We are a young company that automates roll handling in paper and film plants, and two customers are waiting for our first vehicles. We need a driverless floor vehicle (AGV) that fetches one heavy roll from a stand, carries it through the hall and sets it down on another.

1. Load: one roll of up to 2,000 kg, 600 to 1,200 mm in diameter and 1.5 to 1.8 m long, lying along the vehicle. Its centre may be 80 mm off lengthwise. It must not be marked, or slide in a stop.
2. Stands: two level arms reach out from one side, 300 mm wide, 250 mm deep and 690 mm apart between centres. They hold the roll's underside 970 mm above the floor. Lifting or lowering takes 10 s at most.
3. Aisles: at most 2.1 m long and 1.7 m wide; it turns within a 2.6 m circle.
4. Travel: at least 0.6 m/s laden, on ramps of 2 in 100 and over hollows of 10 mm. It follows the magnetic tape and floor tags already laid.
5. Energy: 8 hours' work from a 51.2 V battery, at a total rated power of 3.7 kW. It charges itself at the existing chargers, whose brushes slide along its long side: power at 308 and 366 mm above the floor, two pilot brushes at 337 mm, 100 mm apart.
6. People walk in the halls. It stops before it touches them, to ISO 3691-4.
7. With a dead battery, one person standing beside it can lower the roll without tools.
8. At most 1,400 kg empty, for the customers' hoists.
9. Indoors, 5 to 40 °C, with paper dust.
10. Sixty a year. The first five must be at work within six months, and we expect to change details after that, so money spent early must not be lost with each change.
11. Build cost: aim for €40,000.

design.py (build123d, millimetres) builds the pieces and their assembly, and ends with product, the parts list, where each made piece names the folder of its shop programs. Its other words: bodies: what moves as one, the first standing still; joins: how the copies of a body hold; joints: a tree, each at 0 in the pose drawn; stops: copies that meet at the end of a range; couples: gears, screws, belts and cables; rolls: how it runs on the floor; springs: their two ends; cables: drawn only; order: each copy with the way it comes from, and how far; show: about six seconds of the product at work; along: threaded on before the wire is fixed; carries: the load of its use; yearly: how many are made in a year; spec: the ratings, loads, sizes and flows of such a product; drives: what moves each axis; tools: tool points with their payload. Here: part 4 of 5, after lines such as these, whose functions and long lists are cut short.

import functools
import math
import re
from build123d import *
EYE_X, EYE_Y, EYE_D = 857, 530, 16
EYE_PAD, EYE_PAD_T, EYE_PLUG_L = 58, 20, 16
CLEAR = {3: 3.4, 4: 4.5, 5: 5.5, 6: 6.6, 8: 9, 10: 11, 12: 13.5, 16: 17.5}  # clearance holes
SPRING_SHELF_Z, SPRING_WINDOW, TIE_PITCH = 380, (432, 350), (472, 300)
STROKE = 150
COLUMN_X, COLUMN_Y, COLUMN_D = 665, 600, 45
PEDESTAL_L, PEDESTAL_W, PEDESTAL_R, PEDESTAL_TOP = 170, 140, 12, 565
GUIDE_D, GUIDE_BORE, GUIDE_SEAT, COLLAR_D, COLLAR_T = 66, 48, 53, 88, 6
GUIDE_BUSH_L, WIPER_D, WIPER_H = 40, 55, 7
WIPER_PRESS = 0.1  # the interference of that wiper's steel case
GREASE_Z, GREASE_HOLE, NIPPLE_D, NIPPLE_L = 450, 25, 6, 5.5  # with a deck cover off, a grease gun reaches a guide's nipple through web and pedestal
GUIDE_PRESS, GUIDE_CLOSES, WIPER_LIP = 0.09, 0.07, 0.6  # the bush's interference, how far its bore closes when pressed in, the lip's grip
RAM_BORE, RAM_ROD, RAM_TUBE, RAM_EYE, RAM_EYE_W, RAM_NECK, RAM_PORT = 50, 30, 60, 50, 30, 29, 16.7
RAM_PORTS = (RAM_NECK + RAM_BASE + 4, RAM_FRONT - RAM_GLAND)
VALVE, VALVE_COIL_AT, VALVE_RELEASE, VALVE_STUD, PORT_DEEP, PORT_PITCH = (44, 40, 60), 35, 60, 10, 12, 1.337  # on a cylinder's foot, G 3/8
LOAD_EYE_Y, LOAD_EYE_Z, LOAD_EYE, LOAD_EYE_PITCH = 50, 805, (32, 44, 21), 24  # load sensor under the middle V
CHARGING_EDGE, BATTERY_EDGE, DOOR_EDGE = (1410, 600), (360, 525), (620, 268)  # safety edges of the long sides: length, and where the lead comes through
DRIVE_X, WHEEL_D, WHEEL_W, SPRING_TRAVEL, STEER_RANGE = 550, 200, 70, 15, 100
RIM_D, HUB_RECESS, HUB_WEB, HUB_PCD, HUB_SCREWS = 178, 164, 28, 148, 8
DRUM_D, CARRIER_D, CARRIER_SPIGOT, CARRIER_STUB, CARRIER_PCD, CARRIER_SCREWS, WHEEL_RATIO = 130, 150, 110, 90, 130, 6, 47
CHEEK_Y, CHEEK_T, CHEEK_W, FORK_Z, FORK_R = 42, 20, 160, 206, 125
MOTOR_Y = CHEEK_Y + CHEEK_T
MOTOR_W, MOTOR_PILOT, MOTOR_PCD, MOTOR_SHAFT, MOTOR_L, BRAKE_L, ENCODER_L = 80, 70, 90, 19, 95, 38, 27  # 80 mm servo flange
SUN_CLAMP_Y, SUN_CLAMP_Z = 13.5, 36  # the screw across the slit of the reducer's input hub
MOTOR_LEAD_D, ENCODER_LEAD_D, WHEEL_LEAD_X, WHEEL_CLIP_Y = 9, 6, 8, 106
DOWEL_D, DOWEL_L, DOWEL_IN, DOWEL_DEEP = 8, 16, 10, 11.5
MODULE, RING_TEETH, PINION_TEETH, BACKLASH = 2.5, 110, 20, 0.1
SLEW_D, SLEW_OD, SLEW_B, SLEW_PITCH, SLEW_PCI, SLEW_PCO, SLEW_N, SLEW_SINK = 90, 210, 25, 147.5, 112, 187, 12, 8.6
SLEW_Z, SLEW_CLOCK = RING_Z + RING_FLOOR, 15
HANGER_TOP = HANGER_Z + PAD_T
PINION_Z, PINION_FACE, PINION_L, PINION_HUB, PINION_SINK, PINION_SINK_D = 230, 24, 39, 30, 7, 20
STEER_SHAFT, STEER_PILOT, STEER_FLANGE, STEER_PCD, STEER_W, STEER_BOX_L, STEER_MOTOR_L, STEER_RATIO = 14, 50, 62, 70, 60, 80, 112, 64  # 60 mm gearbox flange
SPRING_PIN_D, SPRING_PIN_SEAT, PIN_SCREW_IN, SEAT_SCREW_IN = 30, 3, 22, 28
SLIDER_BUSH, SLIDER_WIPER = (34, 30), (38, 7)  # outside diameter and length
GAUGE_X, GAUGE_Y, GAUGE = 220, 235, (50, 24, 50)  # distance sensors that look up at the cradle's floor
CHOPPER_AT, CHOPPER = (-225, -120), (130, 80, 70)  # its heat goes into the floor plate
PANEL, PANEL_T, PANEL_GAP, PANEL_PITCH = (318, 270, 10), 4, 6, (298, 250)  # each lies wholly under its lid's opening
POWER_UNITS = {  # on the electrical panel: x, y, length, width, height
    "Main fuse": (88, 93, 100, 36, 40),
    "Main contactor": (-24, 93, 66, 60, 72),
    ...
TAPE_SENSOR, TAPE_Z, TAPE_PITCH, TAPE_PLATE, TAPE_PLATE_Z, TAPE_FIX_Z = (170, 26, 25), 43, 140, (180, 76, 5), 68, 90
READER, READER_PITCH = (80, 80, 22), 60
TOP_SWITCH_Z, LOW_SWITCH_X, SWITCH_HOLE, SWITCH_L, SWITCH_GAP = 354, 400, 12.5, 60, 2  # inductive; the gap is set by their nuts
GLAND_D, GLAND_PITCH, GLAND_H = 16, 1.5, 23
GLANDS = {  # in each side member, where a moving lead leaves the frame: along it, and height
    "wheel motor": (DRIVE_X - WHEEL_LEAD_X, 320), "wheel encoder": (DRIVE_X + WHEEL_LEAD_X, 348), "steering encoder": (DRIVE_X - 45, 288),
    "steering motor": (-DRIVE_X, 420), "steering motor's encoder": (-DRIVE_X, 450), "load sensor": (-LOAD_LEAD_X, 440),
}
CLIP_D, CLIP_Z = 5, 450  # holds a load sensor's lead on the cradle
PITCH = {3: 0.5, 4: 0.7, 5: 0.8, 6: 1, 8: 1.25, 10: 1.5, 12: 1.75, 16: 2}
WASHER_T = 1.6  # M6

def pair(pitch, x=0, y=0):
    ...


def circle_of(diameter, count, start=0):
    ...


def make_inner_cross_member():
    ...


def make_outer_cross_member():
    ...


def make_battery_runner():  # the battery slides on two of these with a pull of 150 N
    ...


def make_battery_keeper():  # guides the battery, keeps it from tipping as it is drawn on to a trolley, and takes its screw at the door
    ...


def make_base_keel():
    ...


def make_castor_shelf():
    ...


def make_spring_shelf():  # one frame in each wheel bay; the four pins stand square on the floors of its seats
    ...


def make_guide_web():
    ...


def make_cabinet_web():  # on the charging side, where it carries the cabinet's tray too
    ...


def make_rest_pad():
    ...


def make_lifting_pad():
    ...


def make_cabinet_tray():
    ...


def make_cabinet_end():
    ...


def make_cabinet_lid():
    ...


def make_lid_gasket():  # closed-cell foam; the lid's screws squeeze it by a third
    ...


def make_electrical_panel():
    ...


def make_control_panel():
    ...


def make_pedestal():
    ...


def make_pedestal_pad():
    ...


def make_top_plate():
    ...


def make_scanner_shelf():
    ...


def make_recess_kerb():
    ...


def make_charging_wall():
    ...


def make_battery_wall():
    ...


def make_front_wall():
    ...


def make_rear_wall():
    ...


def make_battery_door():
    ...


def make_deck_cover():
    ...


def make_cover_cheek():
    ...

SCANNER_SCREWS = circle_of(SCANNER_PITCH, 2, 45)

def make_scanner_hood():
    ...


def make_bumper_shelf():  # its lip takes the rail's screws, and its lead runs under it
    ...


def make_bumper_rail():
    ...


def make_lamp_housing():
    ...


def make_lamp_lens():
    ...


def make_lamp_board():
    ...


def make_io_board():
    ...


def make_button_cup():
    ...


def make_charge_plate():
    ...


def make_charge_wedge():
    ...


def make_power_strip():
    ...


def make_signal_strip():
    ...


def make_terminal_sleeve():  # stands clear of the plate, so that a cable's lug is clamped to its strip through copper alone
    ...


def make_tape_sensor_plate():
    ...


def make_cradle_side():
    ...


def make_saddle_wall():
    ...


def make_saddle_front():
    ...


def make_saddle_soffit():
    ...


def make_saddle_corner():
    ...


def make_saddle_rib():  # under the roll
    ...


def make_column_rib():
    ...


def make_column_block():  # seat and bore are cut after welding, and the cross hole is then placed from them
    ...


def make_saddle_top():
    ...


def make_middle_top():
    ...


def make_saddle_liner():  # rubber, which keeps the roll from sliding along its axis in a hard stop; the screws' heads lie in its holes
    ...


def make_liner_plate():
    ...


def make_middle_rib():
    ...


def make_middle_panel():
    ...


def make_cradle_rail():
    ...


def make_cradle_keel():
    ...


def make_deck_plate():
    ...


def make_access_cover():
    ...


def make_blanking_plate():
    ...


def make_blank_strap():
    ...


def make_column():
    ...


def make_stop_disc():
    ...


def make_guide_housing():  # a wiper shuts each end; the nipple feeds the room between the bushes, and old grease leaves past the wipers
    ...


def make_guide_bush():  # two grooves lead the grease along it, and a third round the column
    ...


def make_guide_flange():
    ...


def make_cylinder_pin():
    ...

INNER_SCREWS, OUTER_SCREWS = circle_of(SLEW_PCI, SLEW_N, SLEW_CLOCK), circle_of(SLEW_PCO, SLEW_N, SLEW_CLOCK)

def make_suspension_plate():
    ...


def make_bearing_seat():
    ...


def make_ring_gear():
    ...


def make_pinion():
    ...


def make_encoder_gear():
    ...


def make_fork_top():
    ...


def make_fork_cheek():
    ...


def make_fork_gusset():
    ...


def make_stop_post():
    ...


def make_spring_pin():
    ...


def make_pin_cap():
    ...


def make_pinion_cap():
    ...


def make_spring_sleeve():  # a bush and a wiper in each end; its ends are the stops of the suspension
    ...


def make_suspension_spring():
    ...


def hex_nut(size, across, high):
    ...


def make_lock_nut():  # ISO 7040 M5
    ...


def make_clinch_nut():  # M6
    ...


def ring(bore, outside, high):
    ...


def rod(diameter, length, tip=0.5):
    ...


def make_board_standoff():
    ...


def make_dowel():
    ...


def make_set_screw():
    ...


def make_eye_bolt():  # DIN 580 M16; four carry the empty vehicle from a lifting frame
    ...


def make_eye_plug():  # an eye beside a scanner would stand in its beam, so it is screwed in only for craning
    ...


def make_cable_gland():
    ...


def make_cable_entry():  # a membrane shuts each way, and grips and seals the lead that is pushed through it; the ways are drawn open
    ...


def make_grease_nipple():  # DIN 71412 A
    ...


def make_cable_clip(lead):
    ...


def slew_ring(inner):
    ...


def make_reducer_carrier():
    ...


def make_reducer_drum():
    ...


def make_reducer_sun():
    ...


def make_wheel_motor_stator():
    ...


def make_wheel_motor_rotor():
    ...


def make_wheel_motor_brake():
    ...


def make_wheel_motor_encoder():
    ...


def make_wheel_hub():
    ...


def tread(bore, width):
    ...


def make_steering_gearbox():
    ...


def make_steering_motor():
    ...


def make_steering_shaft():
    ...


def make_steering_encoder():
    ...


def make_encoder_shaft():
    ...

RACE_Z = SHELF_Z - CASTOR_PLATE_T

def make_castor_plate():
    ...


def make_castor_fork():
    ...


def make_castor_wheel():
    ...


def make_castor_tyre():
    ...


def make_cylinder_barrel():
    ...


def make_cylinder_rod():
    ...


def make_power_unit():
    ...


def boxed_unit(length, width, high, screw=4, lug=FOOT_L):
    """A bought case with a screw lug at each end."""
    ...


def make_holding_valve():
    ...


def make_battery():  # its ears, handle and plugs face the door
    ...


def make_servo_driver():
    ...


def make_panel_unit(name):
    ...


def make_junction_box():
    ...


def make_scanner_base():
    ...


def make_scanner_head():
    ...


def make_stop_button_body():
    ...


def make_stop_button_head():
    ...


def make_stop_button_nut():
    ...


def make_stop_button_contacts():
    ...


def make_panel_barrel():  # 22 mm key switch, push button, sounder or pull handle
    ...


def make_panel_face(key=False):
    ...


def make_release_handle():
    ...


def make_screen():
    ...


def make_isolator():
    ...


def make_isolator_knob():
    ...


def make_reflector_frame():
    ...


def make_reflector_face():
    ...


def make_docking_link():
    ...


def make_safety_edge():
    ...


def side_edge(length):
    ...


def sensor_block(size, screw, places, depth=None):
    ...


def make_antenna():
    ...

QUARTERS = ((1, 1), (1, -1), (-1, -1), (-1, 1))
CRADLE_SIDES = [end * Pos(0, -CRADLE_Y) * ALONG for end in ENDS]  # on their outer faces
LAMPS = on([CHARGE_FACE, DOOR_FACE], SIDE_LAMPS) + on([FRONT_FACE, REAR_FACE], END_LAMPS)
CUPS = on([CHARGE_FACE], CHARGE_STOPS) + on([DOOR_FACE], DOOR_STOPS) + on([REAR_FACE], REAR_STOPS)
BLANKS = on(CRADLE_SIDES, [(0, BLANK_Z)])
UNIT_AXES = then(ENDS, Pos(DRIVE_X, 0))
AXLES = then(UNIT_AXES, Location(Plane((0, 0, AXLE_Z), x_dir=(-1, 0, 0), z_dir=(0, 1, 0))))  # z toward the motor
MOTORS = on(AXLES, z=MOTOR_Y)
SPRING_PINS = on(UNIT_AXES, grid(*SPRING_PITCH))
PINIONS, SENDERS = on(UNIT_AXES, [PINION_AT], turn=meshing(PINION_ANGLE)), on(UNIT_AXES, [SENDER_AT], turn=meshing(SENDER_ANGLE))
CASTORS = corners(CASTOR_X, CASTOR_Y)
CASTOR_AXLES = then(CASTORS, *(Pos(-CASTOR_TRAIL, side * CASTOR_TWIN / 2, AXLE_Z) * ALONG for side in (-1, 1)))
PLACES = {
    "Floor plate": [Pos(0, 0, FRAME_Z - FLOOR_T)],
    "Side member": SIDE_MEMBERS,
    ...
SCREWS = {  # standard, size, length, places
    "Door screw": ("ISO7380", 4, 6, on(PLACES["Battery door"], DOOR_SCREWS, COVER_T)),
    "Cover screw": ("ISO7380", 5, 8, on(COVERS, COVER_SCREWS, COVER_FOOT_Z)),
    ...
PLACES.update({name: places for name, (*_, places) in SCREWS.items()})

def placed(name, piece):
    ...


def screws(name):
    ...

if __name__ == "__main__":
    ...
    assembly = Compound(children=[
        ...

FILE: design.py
        *placed("Inner cross member", make_inner_cross_member()),  # Inner cross member
        *placed("Outer cross member", make_outer_cross_member()),  # Outer cross member
        *placed("Base keel", make_base_keel()),  # Base keel
        *placed("Castor shelf", make_castor_shelf()),  # Castor shelf
        *placed("Spring shelf", make_spring_shelf()),  # Spring shelf
        *placed("Battery keeper", make_battery_keeper()),  # Battery keeper
        *placed("Guide web", make_guide_web()),  # Guide web
        *placed("Cabinet web", make_cabinet_web()),  # Cabinet web
        *placed("Cabinet tray", make_cabinet_tray()),  # Cabinet tray
        *placed("Cabinet end", make_cabinet_end()),  # Cabinet end
        *placed("Pedestal", make_pedestal()),  # Pedestal
        *placed("Pedestal pad", make_pedestal_pad()),  # Pedestal pad
        *placed("Lifting pad", make_lifting_pad()),  # Lifting pad
        *placed("Top plate", make_top_plate()),  # Top plate
        *placed("Rest pad", make_rest_pad()),  # Rest pad
        *placed("Scanner shelf", make_scanner_shelf()),  # Scanner shelf
        *placed("Recess kerb", make_recess_kerb()),  # Recess kerb
        *placed("Charging wall", make_charging_wall()),  # Charging wall
        *placed("Battery wall", make_battery_wall()),  # Battery wall
        *placed("Front wall", make_front_wall()),  # Front wall
        *placed("Rear wall", make_rear_wall()),  # Rear wall
        *placed("Battery door", make_battery_door()),  # Battery door
        *placed("Deck cover", make_deck_cover()),  # Deck cover

        *placed("Cover cheek", make_cover_cheek()),  # Cover cheek
        *placed("Scanner hood", make_scanner_hood()),  # Scanner hood
        *placed("Scanner base", make_scanner_base()),  # Scanner base
        *placed("Scanner head", make_scanner_head()),  # Scanner head
        *placed("Eye bolt", make_eye_bolt()),  # Eye bolt
        *placed("Eye plug", make_eye_plug()),  # Eye plug
        *placed("Antenna", make_antenna()),  # Antenna
        *placed("Bumper rail", make_bumper_rail()),  # Bumper rail
        *placed("Safety edge", make_safety_edge()),  # Safety edge
        *placed("Bumper shelf", make_bumper_shelf()),  # Bumper shelf
        *placed("Charging edge", side_edge(CHARGING_EDGE[0])),  # Charging edge
        *placed("Battery edge", side_edge(BATTERY_EDGE[0])),  # Battery edge
        *placed("Door edge", side_edge(DOOR_EDGE[0])),  # Door edge
        *placed("Lamp housing", make_lamp_housing()),  # Lamp housing
        *placed("Lamp lens", make_lamp_lens()),  # Lamp lens
        *placed("Lamp board", make_lamp_board()),  # Lamp board
        *placed("Button cup", make_button_cup()),  # Button cup
        *placed("Stop button body", make_stop_button_body()),  # Stop button body
        *placed("Stop button head", make_stop_button_head()),  # Stop button head
        *placed("Stop button contacts", make_stop_button_contacts()),  # Stop button contacts
        *placed("Stop button nut", make_stop_button_nut()),  # Stop button nut
        *placed("Charge plate", make_charge_plate()),  # Charge plate
        *placed("Charge wedge", make_charge_wedge()),  # Charge wedge
        *placed("Power strip", make_power_strip()),  # Power strip
        *placed("Signal strip", make_signal_strip()),  # Signal strip
        *placed("Charge plate washer", ring(6.4, 12, WASHER_T)),  # Charge plate washer
        *placed("Terminal sleeve", make_terminal_sleeve()),  # Terminal sleeve
        *placed("Clinch nut", make_clinch_nut()),  # Clinch nut
        *placed("Strip washer", ring(6.4, 18, WASHER_T)),  # Strip washer
        *placed("Terminal washer", ring(6.4, 18, WASHER_T)),  # Terminal washer
        *placed("Reflector frame", make_reflector_frame()),  # Reflector frame
        *placed("Reflector face", make_reflector_face()),  # Reflector face
        *placed("Docking link", make_docking_link()),  # Docking link
        *placed("Link stud", rod(5, 16)),  # Link stud
        *placed("Link nut", make_lock_nut()),  # Link nut
        *placed("Touch screen", make_screen()),  # Touch screen
        *placed("Key switch", make_panel_barrel()),  # Key switch
        *placed("Key switch lock", make_panel_face(key=True)),  # Key switch lock
        *placed("Start button", make_panel_barrel()),  # Start button
        *placed("Start button cap", make_panel_face()),  # Start button cap
        *placed("Sounder", make_panel_barrel()),  # Sounder
        *placed("Release guide", make_panel_barrel()),  # Release guide
        *placed("Release handle", make_release_handle()),  # Release handle
        *placed("Panel nut", ring(22, 29, 5)),  # Panel nut
        *placed("Isolator", make_isolator()),  # Isolator
        *placed("Isolator knob", make_isolator_knob()),  # Isolator knob
        *placed("Cradle side", make_cradle_side()),  # Cradle side
        *placed("Cradle rail", make_cradle_rail()),  # Cradle rail
        *placed("Cradle keel", make_cradle_keel()),  # Cradle keel
        *placed("Saddle wall", make_saddle_wall()),  # Saddle wall
        *placed("Saddle front", make_saddle_front()),  # Saddle front
        *placed("Saddle soffit", make_saddle_soffit()),  # Saddle soffit
        *placed("Saddle corner", make_saddle_corner()),  # Saddle corner
        *placed("Saddle rib", make_saddle_rib()),  # Saddle rib
        *placed("Column rib", make_column_rib()),  # Column rib
        *placed("Column block", make_column_block()),  # Column block
        *placed("Saddle top", make_saddle_top()),  # Saddle top
        *placed("Liner plate", make_liner_plate()),  # Liner plate
        *placed("Saddle liner", make_saddle_liner()),  # Saddle liner
        *placed("Middle rib", make_middle_rib()),  # Middle rib
        *placed("Middle top", make_middle_top()),  # Middle top
        *placed("Middle panel", make_middle_panel()),  # Middle panel
        *placed("Deck plate", make_deck_plate()),  # Deck plate
        *placed("Access cover", make_access_cover()),  # Access cover
        *placed("Blanking plate", make_blanking_plate()),  # Blanking plate
        *placed("Blank strap", make_blank_strap()),  # Blank strap
        *placed("Blank stud", rod(5, 16)),  # Blank stud
        *placed("Blank nut", make_lock_nut()),  # Blank nut
        *placed("Load sensor", sensor_block(LOAD_EYE, CLEAR[3], pair(LOAD_EYE_PITCH))),  # Load sensor
        *placed("Column", make_column()),  # Column
        *placed("Stop disc", make_stop_disc()),  # Stop disc
        *placed("Guide housing", make_guide_housing()),  # Guide housing
        *placed("Guide bush", make_guide_bush()),  # Guide bush
        *placed("Guide flange", make_guide_flange()),  # Guide flange
        *placed("Wiper", ring(COLUMN_D - WIPER_LIP, WIPER_D, WIPER_H)),  # Wiper
        *placed("Foot wiper", ring(COLUMN_D - WIPER_LIP, GUIDE_SEAT + WIPER_PRESS, WIPER_H)),  # Foot wiper
        *placed("Grease nipple", make_grease_nipple()),  # Grease nipple
        *placed("Cylinder barrel", make_cylinder_barrel()),  # Cylinder barrel
        *placed("Cylinder rod", make_cylinder_rod()),  # Cylinder rod
        *placed("Cylinder pin", make_cylinder_pin()),  # Cylinder pin
        *placed("Power unit", make_power_unit()),  # Power unit
        *placed("Holding valve", make_holding_valve()),  # Holding valve
        *placed("Height sensor", boxed_unit(*GAUGE)),  # Height sensor
        *placed("Limit switch", rod(12, SWITCH_L)),  # Limit switch
        *placed("Switch nut", hex_nut(12, 18, 6)),  # Switch nut
        *placed("Antenna nut", hex_nut(12, 18, 6)),  # Antenna nut
        *placed("Spring pin", make_spring_pin()),  # Spring pin
        *placed("Pin cap", make_pin_cap()),  # Pin cap
        *placed("Suspension spring", make_suspension_spring()),  # Suspension spring
        *placed("Spring sleeve", make_spring_sleeve()),  # Spring sleeve
        *placed("Spring bush", ring(SPRING_PIN_D, *SLIDER_BUSH)),  # Spring bush
        *placed("Sleeve wiper", ring(SPRING_PIN_D - WIPER_LIP, *SLIDER_WIPER)),  # Sleeve wiper
        *placed("Suspension plate", make_suspension_plate()),  # Suspension plate
        *placed("Bearing seat", make_bearing_seat()),  # Bearing seat
        *placed("Slewing inner ring", slew_ring(inner=True)),  # Slewing inner ring
        *placed("Slewing outer ring", slew_ring(inner=False)),  # Slewing outer ring
        *placed("Ring gear", make_ring_gear()),  # Ring gear
        *placed("Gear dowel", make_dowel()),  # Gear dowel
        *placed("Stop post", make_stop_post()),  # Stop post
        *placed("Steering gearbox", make_steering_gearbox()),  # Steering gearbox
        *placed("Steering motor", make_steering_motor()),  # Steering motor
        *placed("Steering shaft", make_steering_shaft()),  # Steering shaft
        *placed("Pinion", make_pinion()),  # Pinion
        *placed("Pinion cap", make_pinion_cap()),  # Pinion cap
        *placed("Steering encoder", make_steering_encoder()),  # Steering encoder
        *placed("Encoder shaft", make_encoder_shaft()),  # Encoder shaft
        *placed("Encoder gear", make_encoder_gear()),  # Encoder gear
        *placed("Encoder set screw", make_set_screw()),  # Encoder set screw
        *placed("Fork top", make_fork_top()),  # Fork top
        *placed("Fork cheek", make_fork_cheek()),  # Fork cheek
        *placed("Fork gusset", make_fork_gusset()),  # Fork gusset
        *placed("Motor lead clip", make_cable_clip(MOTOR_LEAD_D)),  # Motor lead clip
        *placed("Encoder lead clip", make_cable_clip(ENCODER_LEAD_D)),  # Encoder lead clip
        *placed("Reducer carrier", make_reducer_carrier()),  # Reducer carrier
        *placed("Reducer drum", make_reducer_drum()),  # Reducer drum
        *placed("Reducer sun", make_reducer_sun()),  # Reducer sun
        *placed("Wheel motor stator", make_wheel_motor_stator()),  # Wheel motor stator
        *placed("Wheel motor rotor", make_wheel_motor_rotor()),  # Wheel motor rotor
        *placed("Wheel motor brake", make_wheel_motor_brake()),  # Wheel motor brake
        *placed("Wheel motor encoder", make_wheel_motor_encoder()),  # Wheel motor encoder
        *placed("Wheel hub", make_wheel_hub()),  # Wheel hub
        *placed("Tyre", tread(RIM_D, WHEEL_W)),  # Tyre
        *placed("Castor plate", make_castor_plate()),  # Castor plate
        *placed("Castor fork", make_castor_fork()),  # Castor fork
        *placed("Castor wheel", make_castor_wheel()),  # Castor wheel
        *placed("Castor tyre", make_castor_tyre()),  # Castor tyre
        *placed("Battery runner", make_battery_runner()),  # Battery runner
        *placed("Battery", make_battery()),  # Battery
        *placed("Servo driver", make_servo_driver()),  # Servo driver
        *placed("Braking chopper", boxed_unit(*CHOPPER, 5)),  # Braking chopper
        *placed("Panel spacer", ring(5.3, 10, PANEL_GAP)),  # Panel spacer
        *placed("Electrical panel", make_electrical_panel()),  # Electrical panel
        *placed("Control panel", make_control_panel()),  # Control panel
        *placed("Main fuse", make_panel_unit("Main fuse")),  # Main fuse
        *placed("Main contactor", make_panel_unit("Main contactor")),  # Main contactor
        *placed("Precharge unit", make_panel_unit("Precharge unit")),  # Precharge unit
        *placed("Charge contactor", make_panel_unit("Charge contactor")),  # Charge contactor
        *placed("Power distributor", make_panel_unit("Power distributor")),  # Power distributor
        *placed("Converter", make_panel_unit("Converter")),  # Converter
        *placed("Navigation controller", make_panel_unit("Navigation controller")),  # Navigation controller
        *placed("Safety controller", make_panel_unit("Safety controller")),  # Safety controller
        *placed("Wireless client", make_panel_unit("Wireless client")),  # Wireless client
        *placed("Ethernet switch", make_panel_unit("Ethernet switch")),  # Ethernet switch
        *placed("Terminal strip", make_panel_unit("Terminal strip")),  # Terminal strip
        *placed("Board standoff", make_board_standoff()),  # Board standoff
        *placed("IO board", make_io_board()),  # IO board
        *placed("Cabinet lid", make_cabinet_lid()),  # Cabinet lid
        *placed("Lid gasket", make_lid_gasket()),  # Lid gasket
        *placed("Cable entry", make_cable_entry()),  # Cable entry
        *placed("Cable gland", make_cable_gland()),  # Cable gland
        *placed("Cable clip", make_cable_clip(CLIP_D)),  # Cable clip
        *placed("Junction box", make_junction_box()),  # Junction box
        *placed("Tape sensor plate", make_tape_sensor_plate()),  # Tape sensor plate
        *placed("Tape sensor", sensor_block(TAPE_SENSOR, 4, pair(TAPE_PITCH), 12)),  # Tape sensor
        *placed("Tag reader", sensor_block(READER, CLEAR[4], pair(READER_PITCH))),  # Tag reader
        *screws("Door screw"),  # Door screw
        *screws("Cover screw"),  # Cover screw
        *screws("Scanner screw"),  # Scanner screw
        *screws("Rail screw"),  # Rail screw
        *screws("Lamp screw"),  # Lamp screw
        *screws("Lamp board screw"),  # Lamp board screw
        *screws("Cup screw"),  # Cup screw
        *screws("Charge plate screw"),  # Charge plate screw
        *screws("Wedge screw"),  # Wedge screw
        *screws("Strip screw"),  # Strip screw
        *screws("Terminal screw"),  # Terminal screw
        *screws("Reflector screw"),  # Reflector screw
        *screws("Screen screw"),  # Screen screw
        *screws("Isolator screw"),  # Isolator screw
        *screws("Liner screw"),  # Liner screw
        *screws("Middle panel screw"),  # Middle panel screw
        *screws("Deck screw"),  # Deck screw
        *screws("Access screw"),  # Access screw
        *screws("Load sensor screw"),  # Load sensor screw
        *screws("Column screw"),  # Column screw
        *screws("Disc screw"),  # Disc screw
        *screws("Flange screw"),  # Flange screw
        *screws("Keeper screw"),  # Keeper screw
        *screws("Pump screw"),  # Pump screw
        *screws("Runner screw"),  # Runner screw
        *screws("Battery screw"),  # Battery screw
        *screws("Height sensor screw"),  # Height sensor screw
        *screws("Seat screw"),  # Seat screw
        *screws("Pin screw"),  # Pin screw
        *screws("Sleeve screw"),  # Sleeve screw
        *screws("Lead clip screw"),  # Lead clip screw
        *screws("Inner ring screw"),  # Inner ring screw
        *screws("Outer ring screw"),  # Outer ring screw
        *screws("Post screw"),  # Post screw
        *screws("Gearbox screw"),  # Gearbox screw
        *screws("Pinion screw"),  # Pinion screw
        *screws("Encoder screw"),  # Encoder screw
        *screws("Carrier screw"),  # Carrier screw
        *screws("Clamp screw"),  # Clamp screw
        *screws("Motor screw"),  # Motor screw
        *screws("Hub screw"),  # Hub screw
        *screws("Castor screw"),  # Castor screw
        *screws("Driver screw"),  # Driver screw
        *screws("Chopper screw"),  # Chopper screw
        *screws("Panel screw"),  # Panel screw
        *screws("Unit screw"),  # Unit screw
        *screws("Lid screw"),  # Lid screw
        *screws("Entry screw"),  # Entry screw
        *screws("Standoff screw"),  # Standoff screw
        *screws("Board screw"),  # Board screw
        *screws("Clip screw"),  # Clip screw
        *screws("Junction screw"),  # Junction screw
        *screws("Tape plate screw"),  # Tape plate screw
        *screws("Tape sensor screw"),  # Tape sensor screw
        *screws("Reader screw"),  # Reader screw
    ])


# ======== The product


def made(name, material, finish, **more):
    return {name: {"folder": name.lower().replace(" ", "_"), "material": material, "finish": finish, **more}}


def all_made(names, material, finish):
    return {name: entry for one in names for name, entry in made(one, material, finish).items()}


def unit(sold_as, parts):
    """The parts of one bought unit: material, finish, grams and threads of each."""
    return {name: {"bought": sold_as, "material": material, "finish": finish, "grams": grams, **({"threads": threads} if threads else {})} for name, (material, finish, grams, *threads) in parts.items()}


def thread(size, start, end, at=(0, 0), male=False, pitch=None):
    return {"male": male, "d": size, "pitch": pitch or PITCH[size], "from": [*at, start], "to": [*at, end]}


def taps(size, places, start, end):
    return [thread(size, start, end, at) for at in places]


WHITE, BLACK, GREY = "#e6e8e6 paint", "#14161a paint", "dark grey paint"
MILD, STRONG = "mild steel S235", "structural steel S355"
STEER_TIP = PINION_Z + PINION_SINK + 1 - HANGER_TOP
BARREL_THREAD = thread(22, -1, -16, male=True, pitch=1.5)

PIECES = {
    **all_made(["Floor plate", "Side member", "Inner cross member", "Outer cross member", "Base keel", "Castor shelf", "Spring shelf", "Guide web", "Lifting pad", "Pedestal pad", "Rest pad"], STRONG, WHITE),
    **all_made(["Pedestal", "Top plate", "Scanner shelf", "Recess kerb", "Charging wall", "Battery wall", "Front wall", "Rear wall", "Scanner hood", "Battery keeper", "Bumper shelf"], MILD, WHITE),
    **all_made(["Battery door", "Deck cover", "Cover cheek"], "steel DC01", WHITE),
    **all_made(["Cradle side", "Cradle rail", "Saddle wall", "Saddle front", "Saddle soffit", "Saddle corner", "Saddle rib", "Column rib", "Saddle top", "Middle rib", "Middle top", "Deck plate", "Blanking plate", "Blank strap", "Guide flange"], MILD, BLACK),
    **all_made(["Cradle keel", "Column block"], STRONG, BLACK),
    **all_made(["Middle panel", "Access cover", "Liner plate"], "steel DC01", BLACK),
    **all_made(["Suspension plate", "Fork top", "Fork cheek", "Fork gusset"], STRONG, GREY),
    **all_made(["Guide housing", "Stop disc", "Spring sleeve", "Bearing seat", "Stop post", "Pin cap", "Pinion cap"], STRONG, "blackened steel"),
    **all_made(["Cylinder pin", "Ring gear", "Pinion"], "alloy steel 42CrMo4", "blackened steel"),
    **all_made(["Column", "Spring pin"], "steel C45", "chrome"),
    **made("Guide bush", "phosphor bronze", "bronze"),
    **made("Saddle liner", "rubber NBR", "black rubber"),
    **all_made(["Battery runner", "Charge wedge", "Encoder gear"], "acetal (POM)", "black plastic"),
    **all_made(["Lamp housing", "Button cup"], "aluminium 6061-T6", "black anodised aluminium"),
    **all_made(["Bumper rail", "Tape sensor plate"], "aluminium 5052-H32", "aluminium"),
    **all_made(["Power strip", "Signal strip", "Terminal sleeve"], "copper", "nickel"),
    **all_made(["Lamp board", "IO board"], "FR4", "green"),
    **made("Lamp lens", "acrylic", "#77726c plastic"),
    **made("Charge plate", "phenolic laminate", "#149650 plastic"),
    **made("Electrical panel", "galvanised steel DX51D", "zinc steel"),
    **made("Suspension spring", "spring steel", "blue paint"),
    **made("Control panel", "galvanised steel DX51D", "zinc steel"),
    **made("Cabinet web", STRONG, WHITE),
    **all_made(["Cabinet tray", "Cabinet end", "Cabinet lid"], MILD, WHITE),
    **made("Lid gasket", "foam", "black rubber"),
    **{name: {"bought": f"{standard} M{size}x{length}"} for name, (standard, size, length, _) in SCREWS.items()},
    "Link stud": {"bought": "STUD M5x16"},
    "Blank stud": {"bought": "STUD M5x16", "finish": "blackened steel"},
    "Link nut": {"bought": "ISO7040 M5"},
    "Blank nut": {"bought": "ISO7040 M5"},
    "Charge plate washer": {"bought": "ISO7089 M6"},
    "Clinch nut": {"bought": "CLINCH M6"},
    "Switch nut": {"bought": "ISO4035 M12x1"},
    "Antenna nut": {"bought": "ISO4035 M12x1"},
    "Gear dowel": {"bought": f"ISO2338 {DOWEL_D}x{DOWEL_L}"},
    "Encoder set screw": {"bought": "ISO4026 M4x10"},
    **unit("large or penny washer ISO7093 M6, 18 x 1.6, zinc steel", {"Strip washer": ("mild steel", "zinc steel", 2.8), "Terminal washer": ("mild steel", "zinc steel", 2.8)}),
    **unit("eye bolt DIN580 M16, 700 kg, steel C15E, zinc-plated", {"Eye bolt": ("forged steel C15E", "zinc steel", 280, thread(EYE_D, -27, 0, male=True))}),
    **unit("nylon screw plug M16, flat head, white", {"Eye plug": ("pa6", "#e6e8e6 plastic", 4, thread(EYE_D, -EYE_PLUG_L, 0, male=True))}),
    **unit("nylon dome gland M16 x 1.5 without locknut, for a tapped wall, cable 4.5 to 10 mm", {"Cable gland": ("pa6", "grey plastic", 6.4, thread(GLAND_D, 0, -8, male=True, pitch=GLAND_PITCH))}),
    **unit("cable entry plate 147 x 58, 12 membranes for cables of 4 to 12 mm, with gasket, IP65", {"Cable entry": ("pa6", "grey plastic", 70)}),
    **unit("straight cone-head grease nipple M6 x 1, zinc steel", {"Grease nipple": ("steel", "zinc steel", 3.1, thread(NIPPLE_D, 0, -NIPPLE_L, male=True))}),
    **unit("nylon P-clip 5 mm, 10 wide, M4, black", {"Cable clip": ("pa6", "black plastic", 0.6)}),
    **unit("nylon P-clip 6 mm, 10 wide, M4, black", {"Encoder lead clip": ("pa6", "black plastic", 0.7)}),
    **unit("nylon P-clip 9 mm, 10 wide, M4, black", {"Motor lead clip": ("pa6", "black plastic", 0.9)}),
    **unit("aluminium spacer M5 x 6, plain", {"Panel spacer": ("aluminium", "aluminium", 0.9)}),
    **unit("hexagon standoff M3 x 10, female-female, 5.5 across flats, brass", {"Board standoff": ("brass", "brass", 1.8, thread(3, 0, 5), thread(3, 10, 5))}),
    **unit("panel nut M22 x 1.5", {"Panel nut": ("pa6", "grey plastic", 3, thread(22, 0, 5, pitch=1.5))}),
    **unit("rod wiper 45 x 55 x 7, metal cased", {"Wiper": ("rubber NBR", "black rubber", 14)}),
    **unit("rod wiper 45 x 53 x 7, metal cased", {"Foot wiper": ("rubber NBR", "black rubber", 12)}),
    **unit("rod wiper 30 x 38 x 7, metal cased", {"Sleeve wiper": ("rubber NBR", "black rubber", 8)}),
    **unit("wrapped composite bush 30 x 34 x 30", {"Spring bush": ("mild steel strip with sintered bronze and PTFE lining", "steel", 45)}),
    **unit("bolted crossed roller bearing 90 x 210 x 25, static 76.8 kN", {
        "Slewing outer ring": ("bearing steel", "ground steel", 3041),
        "Slewing inner ring": ("bearing steel", "ground steel", 1859, *taps(8, INNER_SCREWS, SLEW_B, 0))}),
    **unit(f"planetary wheel hub reducer {WHEEL_RATIO}:1, 110 N m rated, 220 N m peak, 12 kN radial, sealed IP65", {
        "Reducer carrier": ("steel", "blackened steel", 4200, *taps(8, circle_of(CARRIER_PCD, CARRIER_SCREWS), CHEEK_Y, CHEEK_Y - 12), *taps(6, circle_of(MOTOR_PCD, 4, 45), MOTOR_Y, MOTOR_Y - 16)),
        "Reducer drum": ("steel", "blackened steel", 5100, *taps(8, circle_of(HUB_PCD, HUB_SCREWS), HUB_WEB / 2, 29.5)),
        "Reducer sun": ("steel", "ground steel", 300, {"male": False, "d": 4, "pitch": PITCH[4], "from": [0.75, SUN_CLAMP_Y, SUN_CLAMP_Z], "to": [13, SUN_CLAMP_Y, SUN_CLAMP_Z]})}),
    **unit("servo motor 48 V 750 W, 2.4 N m, 3000 rpm, 80 flange, with 24 V spring brake 3.2 N m and safety encoder, IP65", {
        "Wheel motor stator": ("aluminium", "black paint", 1900), "Wheel motor rotor": ("steel", "ground steel", 900),
        "Wheel motor brake": ("steel", "dark grey paint", 750), "Wheel motor encoder": ("pa6", "red plastic", 150)}),
    **unit("bolt-on drive wheel 200 x 70, polyurethane cast on a steel ring, bore 130, 8 holes on 148, 1100 kg", {"Wheel hub": ("steel", "blackened steel", 3680), "Tyre": ("polyurethane", "#d9531e plastic", 540)}),
    **unit(f"servo gear motor 48 V 400 W, 3000 rpm, with encoder and planetary gearbox {STEER_RATIO}:1, 40 N m", {
        "Steering gearbox": ("steel", "red paint", 1200), "Steering motor": ("aluminium", "black paint", 1300),
        "Steering shaft": ("steel", "ground steel", 220, thread(5, STEER_TIP, STEER_TIP + 14))}),
    **unit("absolute multi-turn encoder 58 mm, square flange, 10 mm shaft, 24 V, CANopen Safety", {"Steering encoder": ("aluminium", "aluminium", 300), "Encoder shaft": ("stainless steel", "steel", 50)}),
    **unit("heavy twin-wheel swivel castor, top plate 175 x 140, trail 80, two wheels 200 x 50 polyurethane on cast iron, ball bearings, 1600 kg", {
        "Castor plate": ("steel", "zinc steel", 3200), "Castor fork": ("steel", "zinc steel", 3400),
        "Castor wheel": ("cast iron", "grey paint", 3300), "Castor tyre": ("polyurethane", "#d9531e plastic", 390)}),
    **unit("double-acting hydraulic cylinder 50/30 x 160, eye ends for 25 mm pins, 180 bar", {
        "Cylinder barrel": ("steel", "grey paint", 3560, thread(RAM_PORT, RAM_TUBE / 2 + 10, RAM_TUBE / 2 + 10 - PORT_DEEP, (RAM_PORTS[0], 0), pitch=PORT_PITCH)), "Cylinder rod": ("steel, hard chromed", "chrome", 2490)}),
    **unit("double-acting hydraulic power unit 48 V 1.2 kW, 4.5 l/min, 3 l tank, 24 V reversing valve that opens the cylinders' feet to the tank at rest through one lowering regulator 4.7 l/min, make-up check valve, covered starter, twin outlets, relief 105 bar up and 25 bar down", {"Power unit": ("steel", "dark grey paint", 15000)}),
    **unit("load-holding seat valve 24 V 14 W, normally closed and tight both ways, with flow limiter 3 l/min each way and release by pull cable, inlet G 1/4 on either side with one plug, for a G 3/8 cylinder port", {
        "Holding valve": ("aluminium", "aluminium", 600, thread(RAM_PORT, 0, -VALVE_STUD, male=True, pitch=PORT_PITCH))}),
    **unit("remote release: spring-return T handle for a 22 mm hole, 12 mm of pull, with two adjustable pull cables", {
        "Release guide": ("brass", "chrome", 70, BARREL_THREAD), "Release handle": ("pa6", "red plastic", 25)}),
    **unit("lithium iron phosphate battery 51.2 V 150 Ah in a slide-in steel case, with protection board (BMS), thermistors, power plug fused 150 A and charge plug fused 80 A", {"Battery": ("steel", "blue paint", 68000)}),
    **unit("servo driver 48 V 25 A, 60 A peak, CANopen Safety: safe torque off, monitored stop ramp, safely limited speed, safe brake output", {"Servo driver": ("aluminium", "dark grey paint", 1400)}),
    **unit("braking chopper 60 V with resistor 1.2 ohm, 3 kW peak, 100 W lasting, fault contact, IP65", {"Braking chopper": ("aluminium", "aluminium", 1100)}),
    **unit("covered two-way fuse holder 80 V DC: main fuse 100 A, control fuse 10 A", {"Main fuse": ("pbt", "black plastic", 140)}),
    **unit("contactor 150 A 80 V DC, coil 24 V, with mirror contact", {"Main contactor": ("pbt", "black plastic", 430)}),
    **unit("two-pole contactor 80 A 80 V DC, coil 24 V, with mirror contact", {"Charge contactor": ("pbt", "black plastic", 480)}),
    **unit("precharge unit 80 V DC: relay with 24 V coil, resistor 22 ohm 50 W and a contact that reports the link charged", {"Precharge unit": ("aluminium", "aluminium", 180)}),
    **unit("two-pole distribution block 125 A with branch fuses", {"Power distributor": ("pa6", "grey plastic", 250)}),
    **unit("DC converter 48 V to 24 V, 300 W, isolated, with remote on/off", {"Converter": ("aluminium", "aluminium", 750)}),
    **unit("vehicle navigation controller 24 V 15 W, CAN and Ethernet", {"Navigation controller": ("aluminium", "dark grey paint", 1100)}),
    **unit("modular safety controller 24 V 14 W: 20 safe inputs, test pulses, six 8.2 kohm edge inputs, monitored reset, 12 safe outputs 2 A, speed and ramp monitor, CANopen Safety, Ethernet with CIP Safety", {
        "Safety controller": ("pa6", "yellow plastic", 900)}),
    **unit("industrial Ethernet switch, 8 ports, 24 V 3 W", {"Ethernet switch": ("aluminium", "dark grey paint", 250)}),
    **unit("industrial wireless client 24 V 4 W", {"Wireless client": ("aluminium", "blue paint", 300)}),
    **unit("four-tier plug-in terminal strip, 120 ways, with eight fused 24 V outlets", {"Terminal strip": ("pa6", "grey plastic", 600)}),
    **unit("distribution box, 12 sockets M12, terminals and gland for a 25-core trunk, 24 V 8 A, IP67", {"Junction box": ("pbt", "grey plastic", 520)}),
    **unit("safety laser scanner 270 degrees, two safe outputs (OSSD), fields to 3 m, switched over Ethernet with CIP Safety, 24 V 4 W, IP65", {
        "Scanner base": ("aluminium", "white paint", 160, *taps(4, SCANNER_SCREWS, 0, 10)), "Scanner head": ("pc", "black plastic", 90)}),
    **unit("emergency stop button 22 mm, short body 30 deep, 40 mm head, twist release, 2 NC", {
        "Stop button body": ("pa6", "black plastic", 14, thread(22, -13, -0.5, male=True, pitch=1.5)), "Stop button head": ("pa6", "red plastic", 14),
        "Stop button nut": ("pa6", "grey plastic", 4, thread(22, -8, -2, pitch=1.5)), "Stop button contacts": ("pa6", "grey plastic", 16)}),
    **unit("key switch 22 mm, 2 positions, 24 V 3 A", {"Key switch": ("brass", "chrome", 35, BARREL_THREAD), "Key switch lock": ("zinc alloy", "chrome", 15)}),
    **unit("push button 22 mm, momentary, lit, 24 V 3 A", {"Start button": ("brass", "chrome", 30, BARREL_THREAD), "Start button cap": ("pc", "green plastic", 3)}),
    **unit("panel sounder 22 mm, 24 V 0.5 W", {"Sounder": ("pa6", "black plastic", 20, BARREL_THREAD)}),
    **unit("touch screen 7 inch, 24 V 7 W", {"Touch screen": ("abs", "dark grey plastic", 600)}),
    **unit("battery isolator switch 200 A 60 V DC", {"Isolator": ("pa6", "black plastic", 220), "Isolator knob": ("pa6", "red plastic", 25)}),
    **unit("prism reflector 72 x 42", {"Reflector frame": ("abs", "dark grey plastic", 16), "Reflector face": ("acrylic", "#eadcdc plastic", 5)}),
    **unit("infrared data link, flush mounting, 24 V 2 W", {"Docking link": ("pc", "black plastic", 150)}),
    **unit("pressure-sensitive safety edge 34 x 40, self-adhesive foot, formed to length, 8.2 kohm", {"Safety edge": ("rubber EPDM", "#26282c rubber", 1630)}),
    **unit("pressure-sensitive safety edge 34 x 40 x 1410, self-adhesive foot, 8.2 kohm", {"Charging edge": ("rubber EPDM", "#26282c rubber", 1180)}),
    **unit("pressure-sensitive safety edge 34 x 40 x 360, self-adhesive foot, 8.2 kohm", {"Battery edge": ("rubber EPDM", "#26282c rubber", 300)}),
    **unit("pressure-sensitive safety edge 34 x 40 x 620, self-adhesive foot, 8.2 kohm, with a plug in its lead", {"Door edge": ("rubber EPDM", "#26282c rubber", 520)}),
    **unit("inductive proximity switch M12 x 60, 24 V, 4 mm", {"Limit switch": ("brass", "nickel", 30, thread(12, 0, SWITCH_L, male=True, pitch=1))}),
    **unit("laser distance sensor 24 V 1 W, 0.5 mm", {"Height sensor": ("abs", "blue plastic", 70)}),
    **unit("diffuse photoelectric sensor 24 V 0.5 W", {"Load sensor": ("abs", "blue plastic", 30)}),
    **unit("magnetic tape guide sensor, 16 points, 24 V 1 W", {"Tape sensor": ("aluminium", "black paint", 220, *taps(4, pair(TAPE_PITCH), 0, 12))}),
    **unit("RFID tag reader 24 V 2 W", {"Tag reader": ("pbt", "black plastic", 200)}),
    **unit("puck antenna 2.4 and 5 GHz, M12 stud", {"Antenna": ("abs", "black plastic", 60, thread(12, 0, -16, male=True, pitch=1))}),
}
for bright in ("Liner screw", "Access screw", "Middle panel screw", "Charge plate screw", "Lamp screw", "Flange screw", "Cover screw", "Door screw", "Strip screw", "Terminal screw"):
    PIECES[bright]["finish"] = "zinc steel"


def copies(*names, part=0, of=1):
    """The copies of these pieces, or of each the share that belongs to one of several like groups."""
    return [f"{name}-{k + 1}" for name in names for k in range(len(PLACES[name])) if k * of // len(PLACES[name]) == part]


def point(place, *local):
    return [round(v, 3) for v in (place * Pos(*local or (0, 0, 0))).position]


def way(place, *local):
    return [round(a - b, 4) + 0.0 for a, b in zip((place * Pos(*local)).position, place.position)]


# ---- What moves as one

CRADLE_WELDMENT = ["Cradle side", "Cradle rail", "Cradle keel", "Saddle wall", "Saddle front", "Saddle soffit", "Saddle corner", "Saddle rib", "Column rib", "Column block", "Saddle top", "Middle rib", "Middle top", "Blank strap"]
BODIES = {
    "chassis": copies("Floor plate"),
    "cradle": copies(*CRADLE_WELDMENT, "Liner plate", "Saddle liner", "Liner screw", "Middle panel", "Middle panel screw", "Deck plate", "Deck screw", "Access cover", "Access screw", "Blanking plate", "Blank stud", "Blank nut",
                     "Load sensor", "Load sensor screw", "Cable clip", "Clip screw", "Column", "Column screw", "Stop disc", "Disc screw", "Cylinder rod") + copies("Cylinder pin", "Keeper screw", part=1, of=2),
}
JOINTS = [{"name": "lift", "type": "slide", "on": "chassis", "moves": "cradle", "at": [COLUMN_X, COLUMN_Y, PEDESTAL_TOP], "axis": [0, 0, 1], "range": [0, STROKE]}]
STOPS = [{"joint": "lift", "at": 0, "between": ["Saddle wall-1", "Rest pad-1"]}, {"joint": "lift", "at": STROKE, "between": ["Stop disc-1", "Guide housing-1"]}]
COUPLES, SPRINGS, WHEELS = [], [], []
# Cradle and roll weigh 23 kN, which is 59 bar on two 50 mm pistons; a roll that lies on one flank of the V adds 5 to 6 kN of friction in the guides.
# Less the seals' friction, the motor's 1.2 kW give 36.7 kN and the relief valve 38.7 kN; 4.5 l/min lift 19 mm/s. The load-holding valves are the brake.
DRIVES = [{"joint": "lift", "by": ["Cylinder barrel-1", "Cylinder rod-1"], "rated": 36700, "peak": 38700, "speed": 18, "brake": True}]


def hinge(name, carrier, body, place, **more):
    return {"name": name, "type": "hinge", "on": carrier, "moves": body, "at": point(place), "axis": way(place, 0, 0, 1), **more}


END_NAMES = ("rear", "front")
for k, end in enumerate(END_NAMES):
    share, n = functools.partial(copies, part=k, of=2), k + 1
    BODIES[f"{end} hanger"] = share("Suspension plate", "Spring sleeve", "Spring bush", "Sleeve wiper", "Sleeve screw", "Bearing seat", "Slewing inner ring", "Inner ring screw", "Stop post", "Post screw",
                                    "Steering gearbox", "Steering motor", "Gearbox screw", "Steering encoder", "Encoder screw")
    BODIES[f"{end} fork"] = share("Fork top", "Fork cheek", "Fork gusset", "Ring gear", "Gear dowel", "Slewing outer ring", "Outer ring screw", "Motor lead clip", "Encoder lead clip", "Lead clip screw",
                                  "Reducer carrier", "Carrier screw", "Wheel motor stator", "Wheel motor brake", "Wheel motor encoder", "Motor screw")
    BODIES[f"{end} wheel"] = share("Reducer drum", "Wheel hub", "Hub screw", "Tyre")
    BODIES[f"{end} rotor"] = share("Wheel motor rotor", "Reducer sun", "Clamp screw")
    BODIES[f"{end} pinion"] = share("Steering shaft", "Pinion", "Pinion cap", "Pinion screw")
    BODIES[f"{end} encoder gear"] = share("Encoder shaft", "Encoder gear", "Encoder set screw")
    # Springs and the unit's weight press each wheel down with 4.1 kN, 63 N less for each mm of a hollow in the floor; that grips with 2.4 kN at a friction of 0.6.
    JOINTS += [
        {"name": f"{end} suspension", "type": "slide", "on": "chassis", "moves": f"{end} hanger", "at": point(SPRING_PINS[4 * k], 0, 0, HANGER_TOP), "axis": [0, 0, 1], "range": [-SPRING_TRAVEL, SPRING_TRAVEL]},
        hinge(f"{end} steering", f"{end} hanger", f"{end} fork", UNIT_AXES[k] * Pos(0, 0, SLEW_Z + SLEW_B / 2), range=[-STEER_RANGE, STEER_RANGE]),
        hinge(f"{end} wheel", f"{end} fork", f"{end} wheel", AXLES[k]),
        hinge(f"{end} rotor", f"{end} fork", f"{end} rotor", MOTORS[k]),
        hinge(f"{end} pinion", f"{end} hanger", f"{end} pinion", PINIONS[k] * Pos(0, 0, HANGER_TOP)),
        hinge(f"{end} encoder gear", f"{end} hanger", f"{end} encoder gear", SENDERS[k] * Pos(0, 0, HANGER_TOP)),
    ]
    STOPS += [{"joint": f"{end} suspension", "at": -SPRING_TRAVEL, "between": [f"Spring sleeve-{4 * k + 1}", f"Pin cap-{4 * k + 1}"]},
              {"joint": f"{end} suspension", "at": SPRING_TRAVEL, "between": [f"Spring sleeve-{4 * k + 1}", f"Spring shelf-{n}"]}]
    COUPLES += [{"follows": f"{end} rotor", "drive": f"{end} wheel", "ratio": -WHEEL_RATIO, "between": [f"Reducer sun-{n}", f"Reducer drum-{n}"], "unit": True},
                {"follows": f"{end} pinion", "drive": f"{end} steering", "ratio": -RING_TEETH / PINION_TEETH, "between": [f"Pinion-{n}", f"Ring gear-{n}"]},
                {"follows": f"{end} encoder gear", "drive": f"{end} steering", "ratio": -RING_TEETH / PINION_TEETH, "between": [f"Encoder gear-{n}", f"Ring gear-{n}"]}]
    # 2.4 N m x 47 x 0.85 at the wheel. The drivers limit each peak to what the gearing bears: 220 N m at the wheel, 40 N m x 5.5 x 0.93 at the steering.
    DRIVES += [{"joint": f"{end} wheel", "by": [f"Wheel motor stator-{n}", f"Wheel motor rotor-{n}"], "rated": 95, "peak": 220, "speed": 382, "brake": True},
               {"joint": f"{end} steering", "by": [f"Steering gearbox-{n}", f"Steering shaft-{n}"], "rated": 150, "peak": 200, "speed": 45, "brake": False}]
    SPRINGS += [{"copy": name, "from": [f"{end} hanger", point(place, 0, 0, HANGER_TOP)], "to": ["chassis", point(place, 0, 0, SPRING_SHELF_Z)]} for name, place in zip(share("Suspension spring"), SPRING_PINS[4 * k:])]
    WHEELS.append([f"{end} wheel", f"Tyre-{n}"])
for n, place in enumerate(CASTORS, 1):
    BODIES[f"castor fork {n}"] = [f"Castor fork-{n}"]
    JOINTS.append(hinge(f"castor swivel {n}", "chassis", f"castor fork {n}", place * Pos(0, 0, RACE_Z - 10)))
for n, place in enumerate(CASTOR_AXLES, 1):
    BODIES[f"castor wheel {n}"] = [f"Castor wheel-{n}", f"Castor tyre-{n}"]
    JOINTS.append(hinge(f"castor wheel {n}", f"castor fork {(n + 1) // 2}", f"castor wheel {n}", place))
    WHEELS.append([f"castor wheel {n}", f"Castor tyre-{n}"])


# ---- Joins; all welds are MIG, and those on the skin are ground flush


def joined(kind, name, other, numbers=None):
    """Each copy of a piece with its copy of another: by their numbers, or else shared out evenly."""
    many, few = len(PLACES[name]), len(PLACES[other])
    return [[f"{name}-{k + 1}", f"{other}-{numbers[k] if numbers else k * few // many + 1}", kind] for k in range(many)]


def crossed(kind, name, other):
    return [[a, b, kind] for a in copies(name) for b in copies(other)]


BY_SIDE = (1, 2, 2, 1)  # which long member each corner has
JOINS = [
    *joined("weld", "Side member", "Floor plate"), *joined("weld", "Inner cross member", "Floor plate"), *joined("weld", "Base keel", "Floor plate"),
    *crossed("weld", "Inner cross member", "Side member"), *crossed("weld", "Outer cross member", "Side member"), *crossed("weld", "Base keel", "Inner cross member"),
    *(join for name in ("Castor shelf", "Spring shelf", "Guide web", "Cabinet web") for other in ("Inner cross member", "Outer cross member") for join in joined("weld", name, other)),
    *joined("weld", "Castor shelf", "Side member", BY_SIDE), *crossed("weld", "Spring shelf", "Side member"),
    *(join for name, at in (("Guide web", (1, 4)), ("Cabinet web", (2, 3))) for other in ("Castor shelf", "Pedestal") for join in joined("weld", name, other, at)),
    *joined("weld", "Cabinet tray", "Side member", (2,)), *joined("weld", "Cabinet end", "Side member", (2, 2)),
    *(join for name in ("Inner cross member", "Cabinet web", "Cabinet end") for join in joined("weld", name, "Cabinet tray")),
    *joined("weld", "Pedestal pad", "Pedestal"), *joined("weld", "Lifting pad", "Outer cross member"), *joined("weld", "Battery keeper", "Inner cross member", (2, 1)),
    *(join for name in ("Side member", "Inner cross member", "Outer cross member", "Cabinet tray", "Cabinet end", "Pedestal", "Lifting pad", "Rest pad", "Recess kerb", "Charging wall", "Battery wall", "Front wall", "Rear wall") for join in joined("weld", name, "Top plate")),
    *joined("weld", "Scanner shelf", "Recess kerb"), ["Scanner shelf-1", "Rear wall-1", "weld"], ["Scanner shelf-2", "Front wall-1", "weld"],
    ["Bumper shelf-1", "Rear wall-1", "weld"], ["Bumper shelf-2", "Front wall-1", "weld"],

    *(join for side in ("Charging wall", "Battery wall") for other in ("Front wall", "Rear wall", "Inner cross member", "Floor plate") for join in crossed("weld", side, other)),
    *crossed("weld", "Side member", "Front wall"), *crossed("weld", "Side member", "Rear wall"),
    *joined("weld", "Cover cheek", "Deck cover"),
    *(join for name in ("Cradle rail", "Cradle keel") for other in ("Saddle wall", "Middle rib") for join in crossed("weld", name, other)),
    *(join for name in ("Saddle rib", "Column rib", "Column block", "Saddle top") for join in joined("weld", name, "Saddle wall")),
    *joined("weld", "Column block", "Column rib"), *joined("weld", "Saddle rib", "Saddle soffit"), *joined("weld", "Column rib", "Saddle soffit"),
    *joined("weld", "Saddle front", "Saddle soffit"), *joined("weld", "Saddle front", "Saddle top"), *joined("weld", "Saddle corner", "Saddle top"), *joined("weld", "Saddle corner", "Saddle front"),
    *joined("weld", "Middle rib", "Middle top"), *joined("weld", "Blank strap", "Cradle side"), *joined("weld", "Cradle rail", "Cradle side", (2, 1)), *crossed("weld", "Cradle rail", "Saddle soffit"),
    *(join for other in ("Saddle wall", "Saddle soffit", "Saddle top", "Middle top") for join in crossed("weld", "Cradle side", other)),
    *joined("weld", "Fork cheek", "Fork top"), *joined("weld", "Fork gusset", "Fork top"), *joined("weld", "Fork gusset", "Fork cheek"),
    *joined("press", "Guide bush", "Guide housing"), *joined("press", "Wiper", "Guide flange"), *joined("press", "Foot wiper", "Guide housing"),
    *joined("press", "Spring bush", "Spring sleeve"), *joined("press", "Sleeve wiper", "Spring sleeve"), *joined("press", "Gear dowel", "Fork top"),
    *joined("press", "Clinch nut", "Charging wall"), *joined("press", "Link stud", "Charging wall"), *joined("press", "Blank stud", "Blanking plate"),
    *joined("clamp", "Reducer sun", "Wheel motor rotor"),  # the reducer's slit clamping hub
    *joined("glue", "Lamp lens", "Lamp housing"), *joined("glue", "Safety edge", "Bumper rail"), *joined("glue", "Charging edge", "Charging wall"), *joined("glue", "Battery edge", "Battery wall"), *joined("glue", "Door edge", "Battery door"), *joined("glue", "Saddle liner", "Liner plate"), *joined("glue", "Lid gasket", "Cabinet lid"),
]


# ---- Order of assembly
# The rails' ends are welded all round to the soffits before the walls close the saddles.
# A drive unit is jacked up on to its pins with the springs standing round its sleeves. The columns go into the cradle one by one, on trestles, and take their guides with them.
# The cradle then hangs in slings under its saddle heads: the guides drop into the pedestals first, and are screwed down while it is still 150 high, with 310 mm over the screws.
# Each guide is first turned until its grease hole faces the hole in its pedestal. The panels and lids go in through the finished cradle, as they come out for service.


def fit(names, travel, local=(0, 0, 1), part=0, of=1, only=slice(None)):
    """Steps that bring these pieces in along an axis of their own; the parts of a unit come together."""
    names = [names] if isinstance(names, str) else names
    ways = {}
    for together in list(zip(*(copies(name, part=part, of=of) for name in names)))[only]:
        place = PLACES[names[0]][int(together[0].rpartition("-")[2]) - 1]
        ways.setdefault((tuple(way(place, *local)), together if len(names) > 1 else None), []).extend(together)
    return [{"put": put, "from": list(direction), "travel": travel} for (direction, _), put in ways.items()]


def lower(name, travel, **share):
    return [{"put": copies(name, **share), "from": [0, 0, 1], "travel": travel}]


def steer_in(name, *moves, only=slice(None)):
    """Steps that bring a piece in round corners: straight moves outward, along its own axes."""
    return [{"put": [copy], "path": [way(place, *move) for move in moves]} for copy, place in list(zip(copies(name), PLACES[name]))[only]]


def drive_in(*names, **share):
    return [step for name in names for step in fit(name, SCREWS[name][2] + 2, **share)]


def group(name, steps, direction, travel):
    return [{"group": name, "steps": steps}, {"put": [f"@{name}"], "from": list(direction), "travel": travel}]


BACK, RISE, SINK = (0, 0, -1), (0, 0, 1), (0, 0, -1)


def spring_sleeve(k):
    one = {"part": k, "of": 8}
    return group(f"spring sleeve {k + 1}", fit("Spring sleeve", 20, **one) + fit("Spring bush", 45, **one) + fit("Sleeve wiper", 15, **one), SINK, 120)


def drive_unit(k):
    one, end = {"part": k, "of": 2}, END_NAMES[k]
    encoder = fit(["Steering encoder", "Encoder shaft"], 80, **one) + fit("Encoder gear", 40, BACK, **one) + fit("Encoder set screw", 14, **one)
    sleeves = [step for n in range(4) for step in spring_sleeve(4 * k + n)]
    hanger = fit("Suspension plate", 30, **one) + sleeves + drive_in("Sleeve screw", **one) + fit("Stop post", 20, BACK, **one) + drive_in("Post screw", **one)
    steps = [
        *fit("Fork top", 30, **one), *fit("Fork cheek", 30, (0, -1, 0), **one), *fit("Fork gusset", 30, (1, -1, 0), **one), *fit("Gear dowel", 25, **one),
        *fit("Motor lead clip", 15, **one), *fit("Encoder lead clip", 15, **one), *drive_in("Lead clip screw", **one),
        *fit(["Reducer carrier", "Reducer drum", "Reducer sun"], 200, BACK, **one), *drive_in("Carrier screw", **one),
        *fit(["Wheel motor stator", "Wheel motor rotor", "Wheel motor brake", "Wheel motor encoder"], 110, **one), *drive_in("Motor screw", **one), *fit("Clamp screw", 100, **one),
        *fit(["Wheel hub", "Tyre"], 200, BACK, **one), *drive_in("Hub screw", **one),
        *fit("Ring gear", 30, **one), *fit(["Slewing outer ring", "Slewing inner ring"], 40, **one), *drive_in("Outer ring screw", **one), *fit("Bearing seat", 20, **one),
        *group(f"{end} suspension plate", hanger, RISE, 150), *drive_in("Inner ring screw", **one),
        *fit(["Steering gearbox", "Steering motor", "Steering shaft"], 60, **one), *drive_in("Gearbox screw", **one),
        *fit("Pinion", 230, BACK, **one), *fit("Pinion cap", 20, **one), *drive_in("Pinion screw", **one),
        *group(f"{end} encoder", encoder, RISE, 60), *drive_in("Encoder screw", **one), *fit("Suspension spring", 110, **one),
    ]
    pins = fit("Spring pin", 340, BACK, **one) + drive_in("Seat screw", **one)
    return pins + group(f"{end} drive unit", steps, SINK, 460) + fit("Pin cap", 10, **one) + drive_in("Pin screw", **one)


def glands(k):
    """Those for the drives come up through the wheel bays, the load sensor's down through the well."""
    first, last = k * len(GLANDS), (k + 1) * len(GLANDS) - 1
    return steer_in("Cable gland", (0, 0, 100), (0, 420, 0), only=slice(first, last)) + steer_in("Cable gland", (0, 0, 35), (0, -160, 0), only=slice(last, last + 1))


def guide(k):
    """Flange and housing go up over the column's foot."""
    one = {"part": k, "of": 4}
    flange = group(f"guide flange {k + 1}", fit("Guide flange", 20, **one) + fit("Wiper", 20, BACK, **one), SINK, 380)
    return flange + group(f"guide {k + 1}", fit("Guide housing", 60, **one) + fit("Guide bush", 55, **one) + fit("Foot wiper", 15, **one), SINK, 370)


def cylinder(k):
    one = {"part": k, "of": 2}
    return group(f"cylinder {k + 1}", fit(["Cylinder barrel", "Cylinder rod"], 20, **one) + fit("Holding valve", 15, **one), RISE, 420)


def liner(k):
    one = {"part": k, "of": 4}
    return group(f"liner {k + 1}", fit("Liner plate", 10, **one) + fit("Saddle liner", 10, **one), way(PLACES["Liner plate"][k], 0, 0, 1), 20)


def castor(k):
    return {"put": copies("Castor plate", "Castor fork", "Castor wheel", "Castor tyre", part=k, of=4), "from": list(SINK), "travel": 250}


def lamp(k):
    one = {"part": k, "of": 8}
    steps = fit("Lamp housing", 20, **one) + fit("Lamp lens", 15, BACK, **one) + fit("Lamp board", 10, BACK, **one) + drive_in("Lamp board screw", **one)
    return group(f"lamp {k + 1}", steps, way(LAMPS[k], 0, 0, 1), 30)


def stop_button(k):
    one = {"part": k, "of": 4}
    steps = fit("Button cup", 20, **one) + fit(["Stop button body", "Stop button head"], 55, **one) + fit("Stop button nut", 20, BACK, **one) + fit("Stop button contacts", 20, BACK, **one)
    return group(f"stop button {k + 1}", steps, way(CUPS[k], 0, 0, 1), 90)


def deck_cover(k):
    one = {"part": k, "of": 4}
    name, under_saddle = f"deck cover {k + 1}", [[0, 0, 90], [QUARTERS[k][0] * 320, 0, 0]]
    steps = fit("Deck cover", 20, **one) + [{"put": copies("Cover cheek", **one), "from": list(SINK), "travel": 70}]
    return [{"group": name, "steps": steps}, {"put": [f"@{name}"], "path": under_saddle}, {"put": copies("Cover screw", **one), "path": under_saddle}]


def cable_entry(k):
    """Those in the back come down through the well, those in the ends through the deck covers' openings, the last through the charging window."""
    moves = [((0, 0, 30), (0, 140, 0))] * 2 + [((0, 0, 120), (side * 35, 0, 0), (0, 90, 0)) for side in (1, -1)] + [((0, 0, 140),)]
    return steer_in("Cable entry", *moves[k], only=slice(k, k + 1)) + steer_in("Entry screw", *moves[k], only=slice(4 * k, 4 * k + 4))


def cabinet_lid(k):
    one = {"part": k, "of": 2}
    return group(f"cabinet lid {k + 1}", fit("Cabinet lid", 10, **one) + fit("Lid gasket", 10, BACK, **one), RISE, 480)


def panel(k, name, units, *more):
    steps = [*fit(name, 20), *more, *(step for unit_name in units for step in fit(unit_name, 120))]
    first = 2 * len(POWER_UNITS) * k
    return group(name.lower(), steps + drive_in("Unit screw", only=slice(first, first + 2 * len(units))), RISE, 650)


def cradle_side(k):
    one = {"part": k, "of": 2}
    return group(f"cradle side {k + 1}", fit("Cradle side", 20, **one) + fit("Blank strap", 20, BACK, **one), way(CRADLE_SIDES[k], 0, 0, 1), 30)


def blank(k):
    one = {"part": k, "of": 2}
    return group(f"blank {k + 1}", fit("Blanking plate", 10, **one) + fit("Blank stud", 20, BACK, **one), way(BLANKS[k], 0, 0, 1), 25)


CRADLE_STEPS = [
    *lower("Cradle rail", 50), *fit("Saddle soffit", 30, (1, 0, -1)), *fit("Saddle rib", 30, (-1, 1, 0)), *fit("Column rib", 30, (-1, 1, 0)), *fit("Saddle wall", 80, (0, 1, -1)),
    *lower("Cradle keel", 500), *lower("Middle rib", 30), *lower("Column block", 90), *fit("Saddle front", 30), *lower("Saddle top", 140), *lower("Middle top", 140), *fit("Saddle corner", 30), *cradle_side(0), *cradle_side(1),
    *blank(0), *blank(1), *steer_in("Blank nut", (0, 0, 80), (0, 460, 0)), *fit("Load sensor", 30), *drive_in("Load sensor screw"), *fit("Cable clip", 15), *drive_in("Clip screw"),
    *(step for k in range(4) for step in liner(k)), *drive_in("Liner screw"),
    *fit("Column", 180, BACK), *drive_in("Column screw"), *(step for k in range(4) for step in guide(k)), *fit("Stop disc", 20), *drive_in("Disc screw"),
]
WALL_STEPS = [*fit("Charging wall", 30), *fit("Link stud", 20, BACK), *fit("Clinch nut", 10)]
CHARGER_STEPS = [*fit("Charge plate", 20), *fit("Charge wedge", 20), *drive_in("Wedge screw"), *fit("Power strip", 20), *fit("Signal strip", 20), *fit("Strip washer", 10), *drive_in("Strip screw"),
                 *fit("Terminal sleeve", 30, BACK), *fit("Terminal washer", 10), *drive_in("Terminal screw")]
BOARD_STEPS = [*fit("Board standoff", 20), *drive_in("Standoff screw"), *fit("IO board", 20), *drive_in("Board screw")]
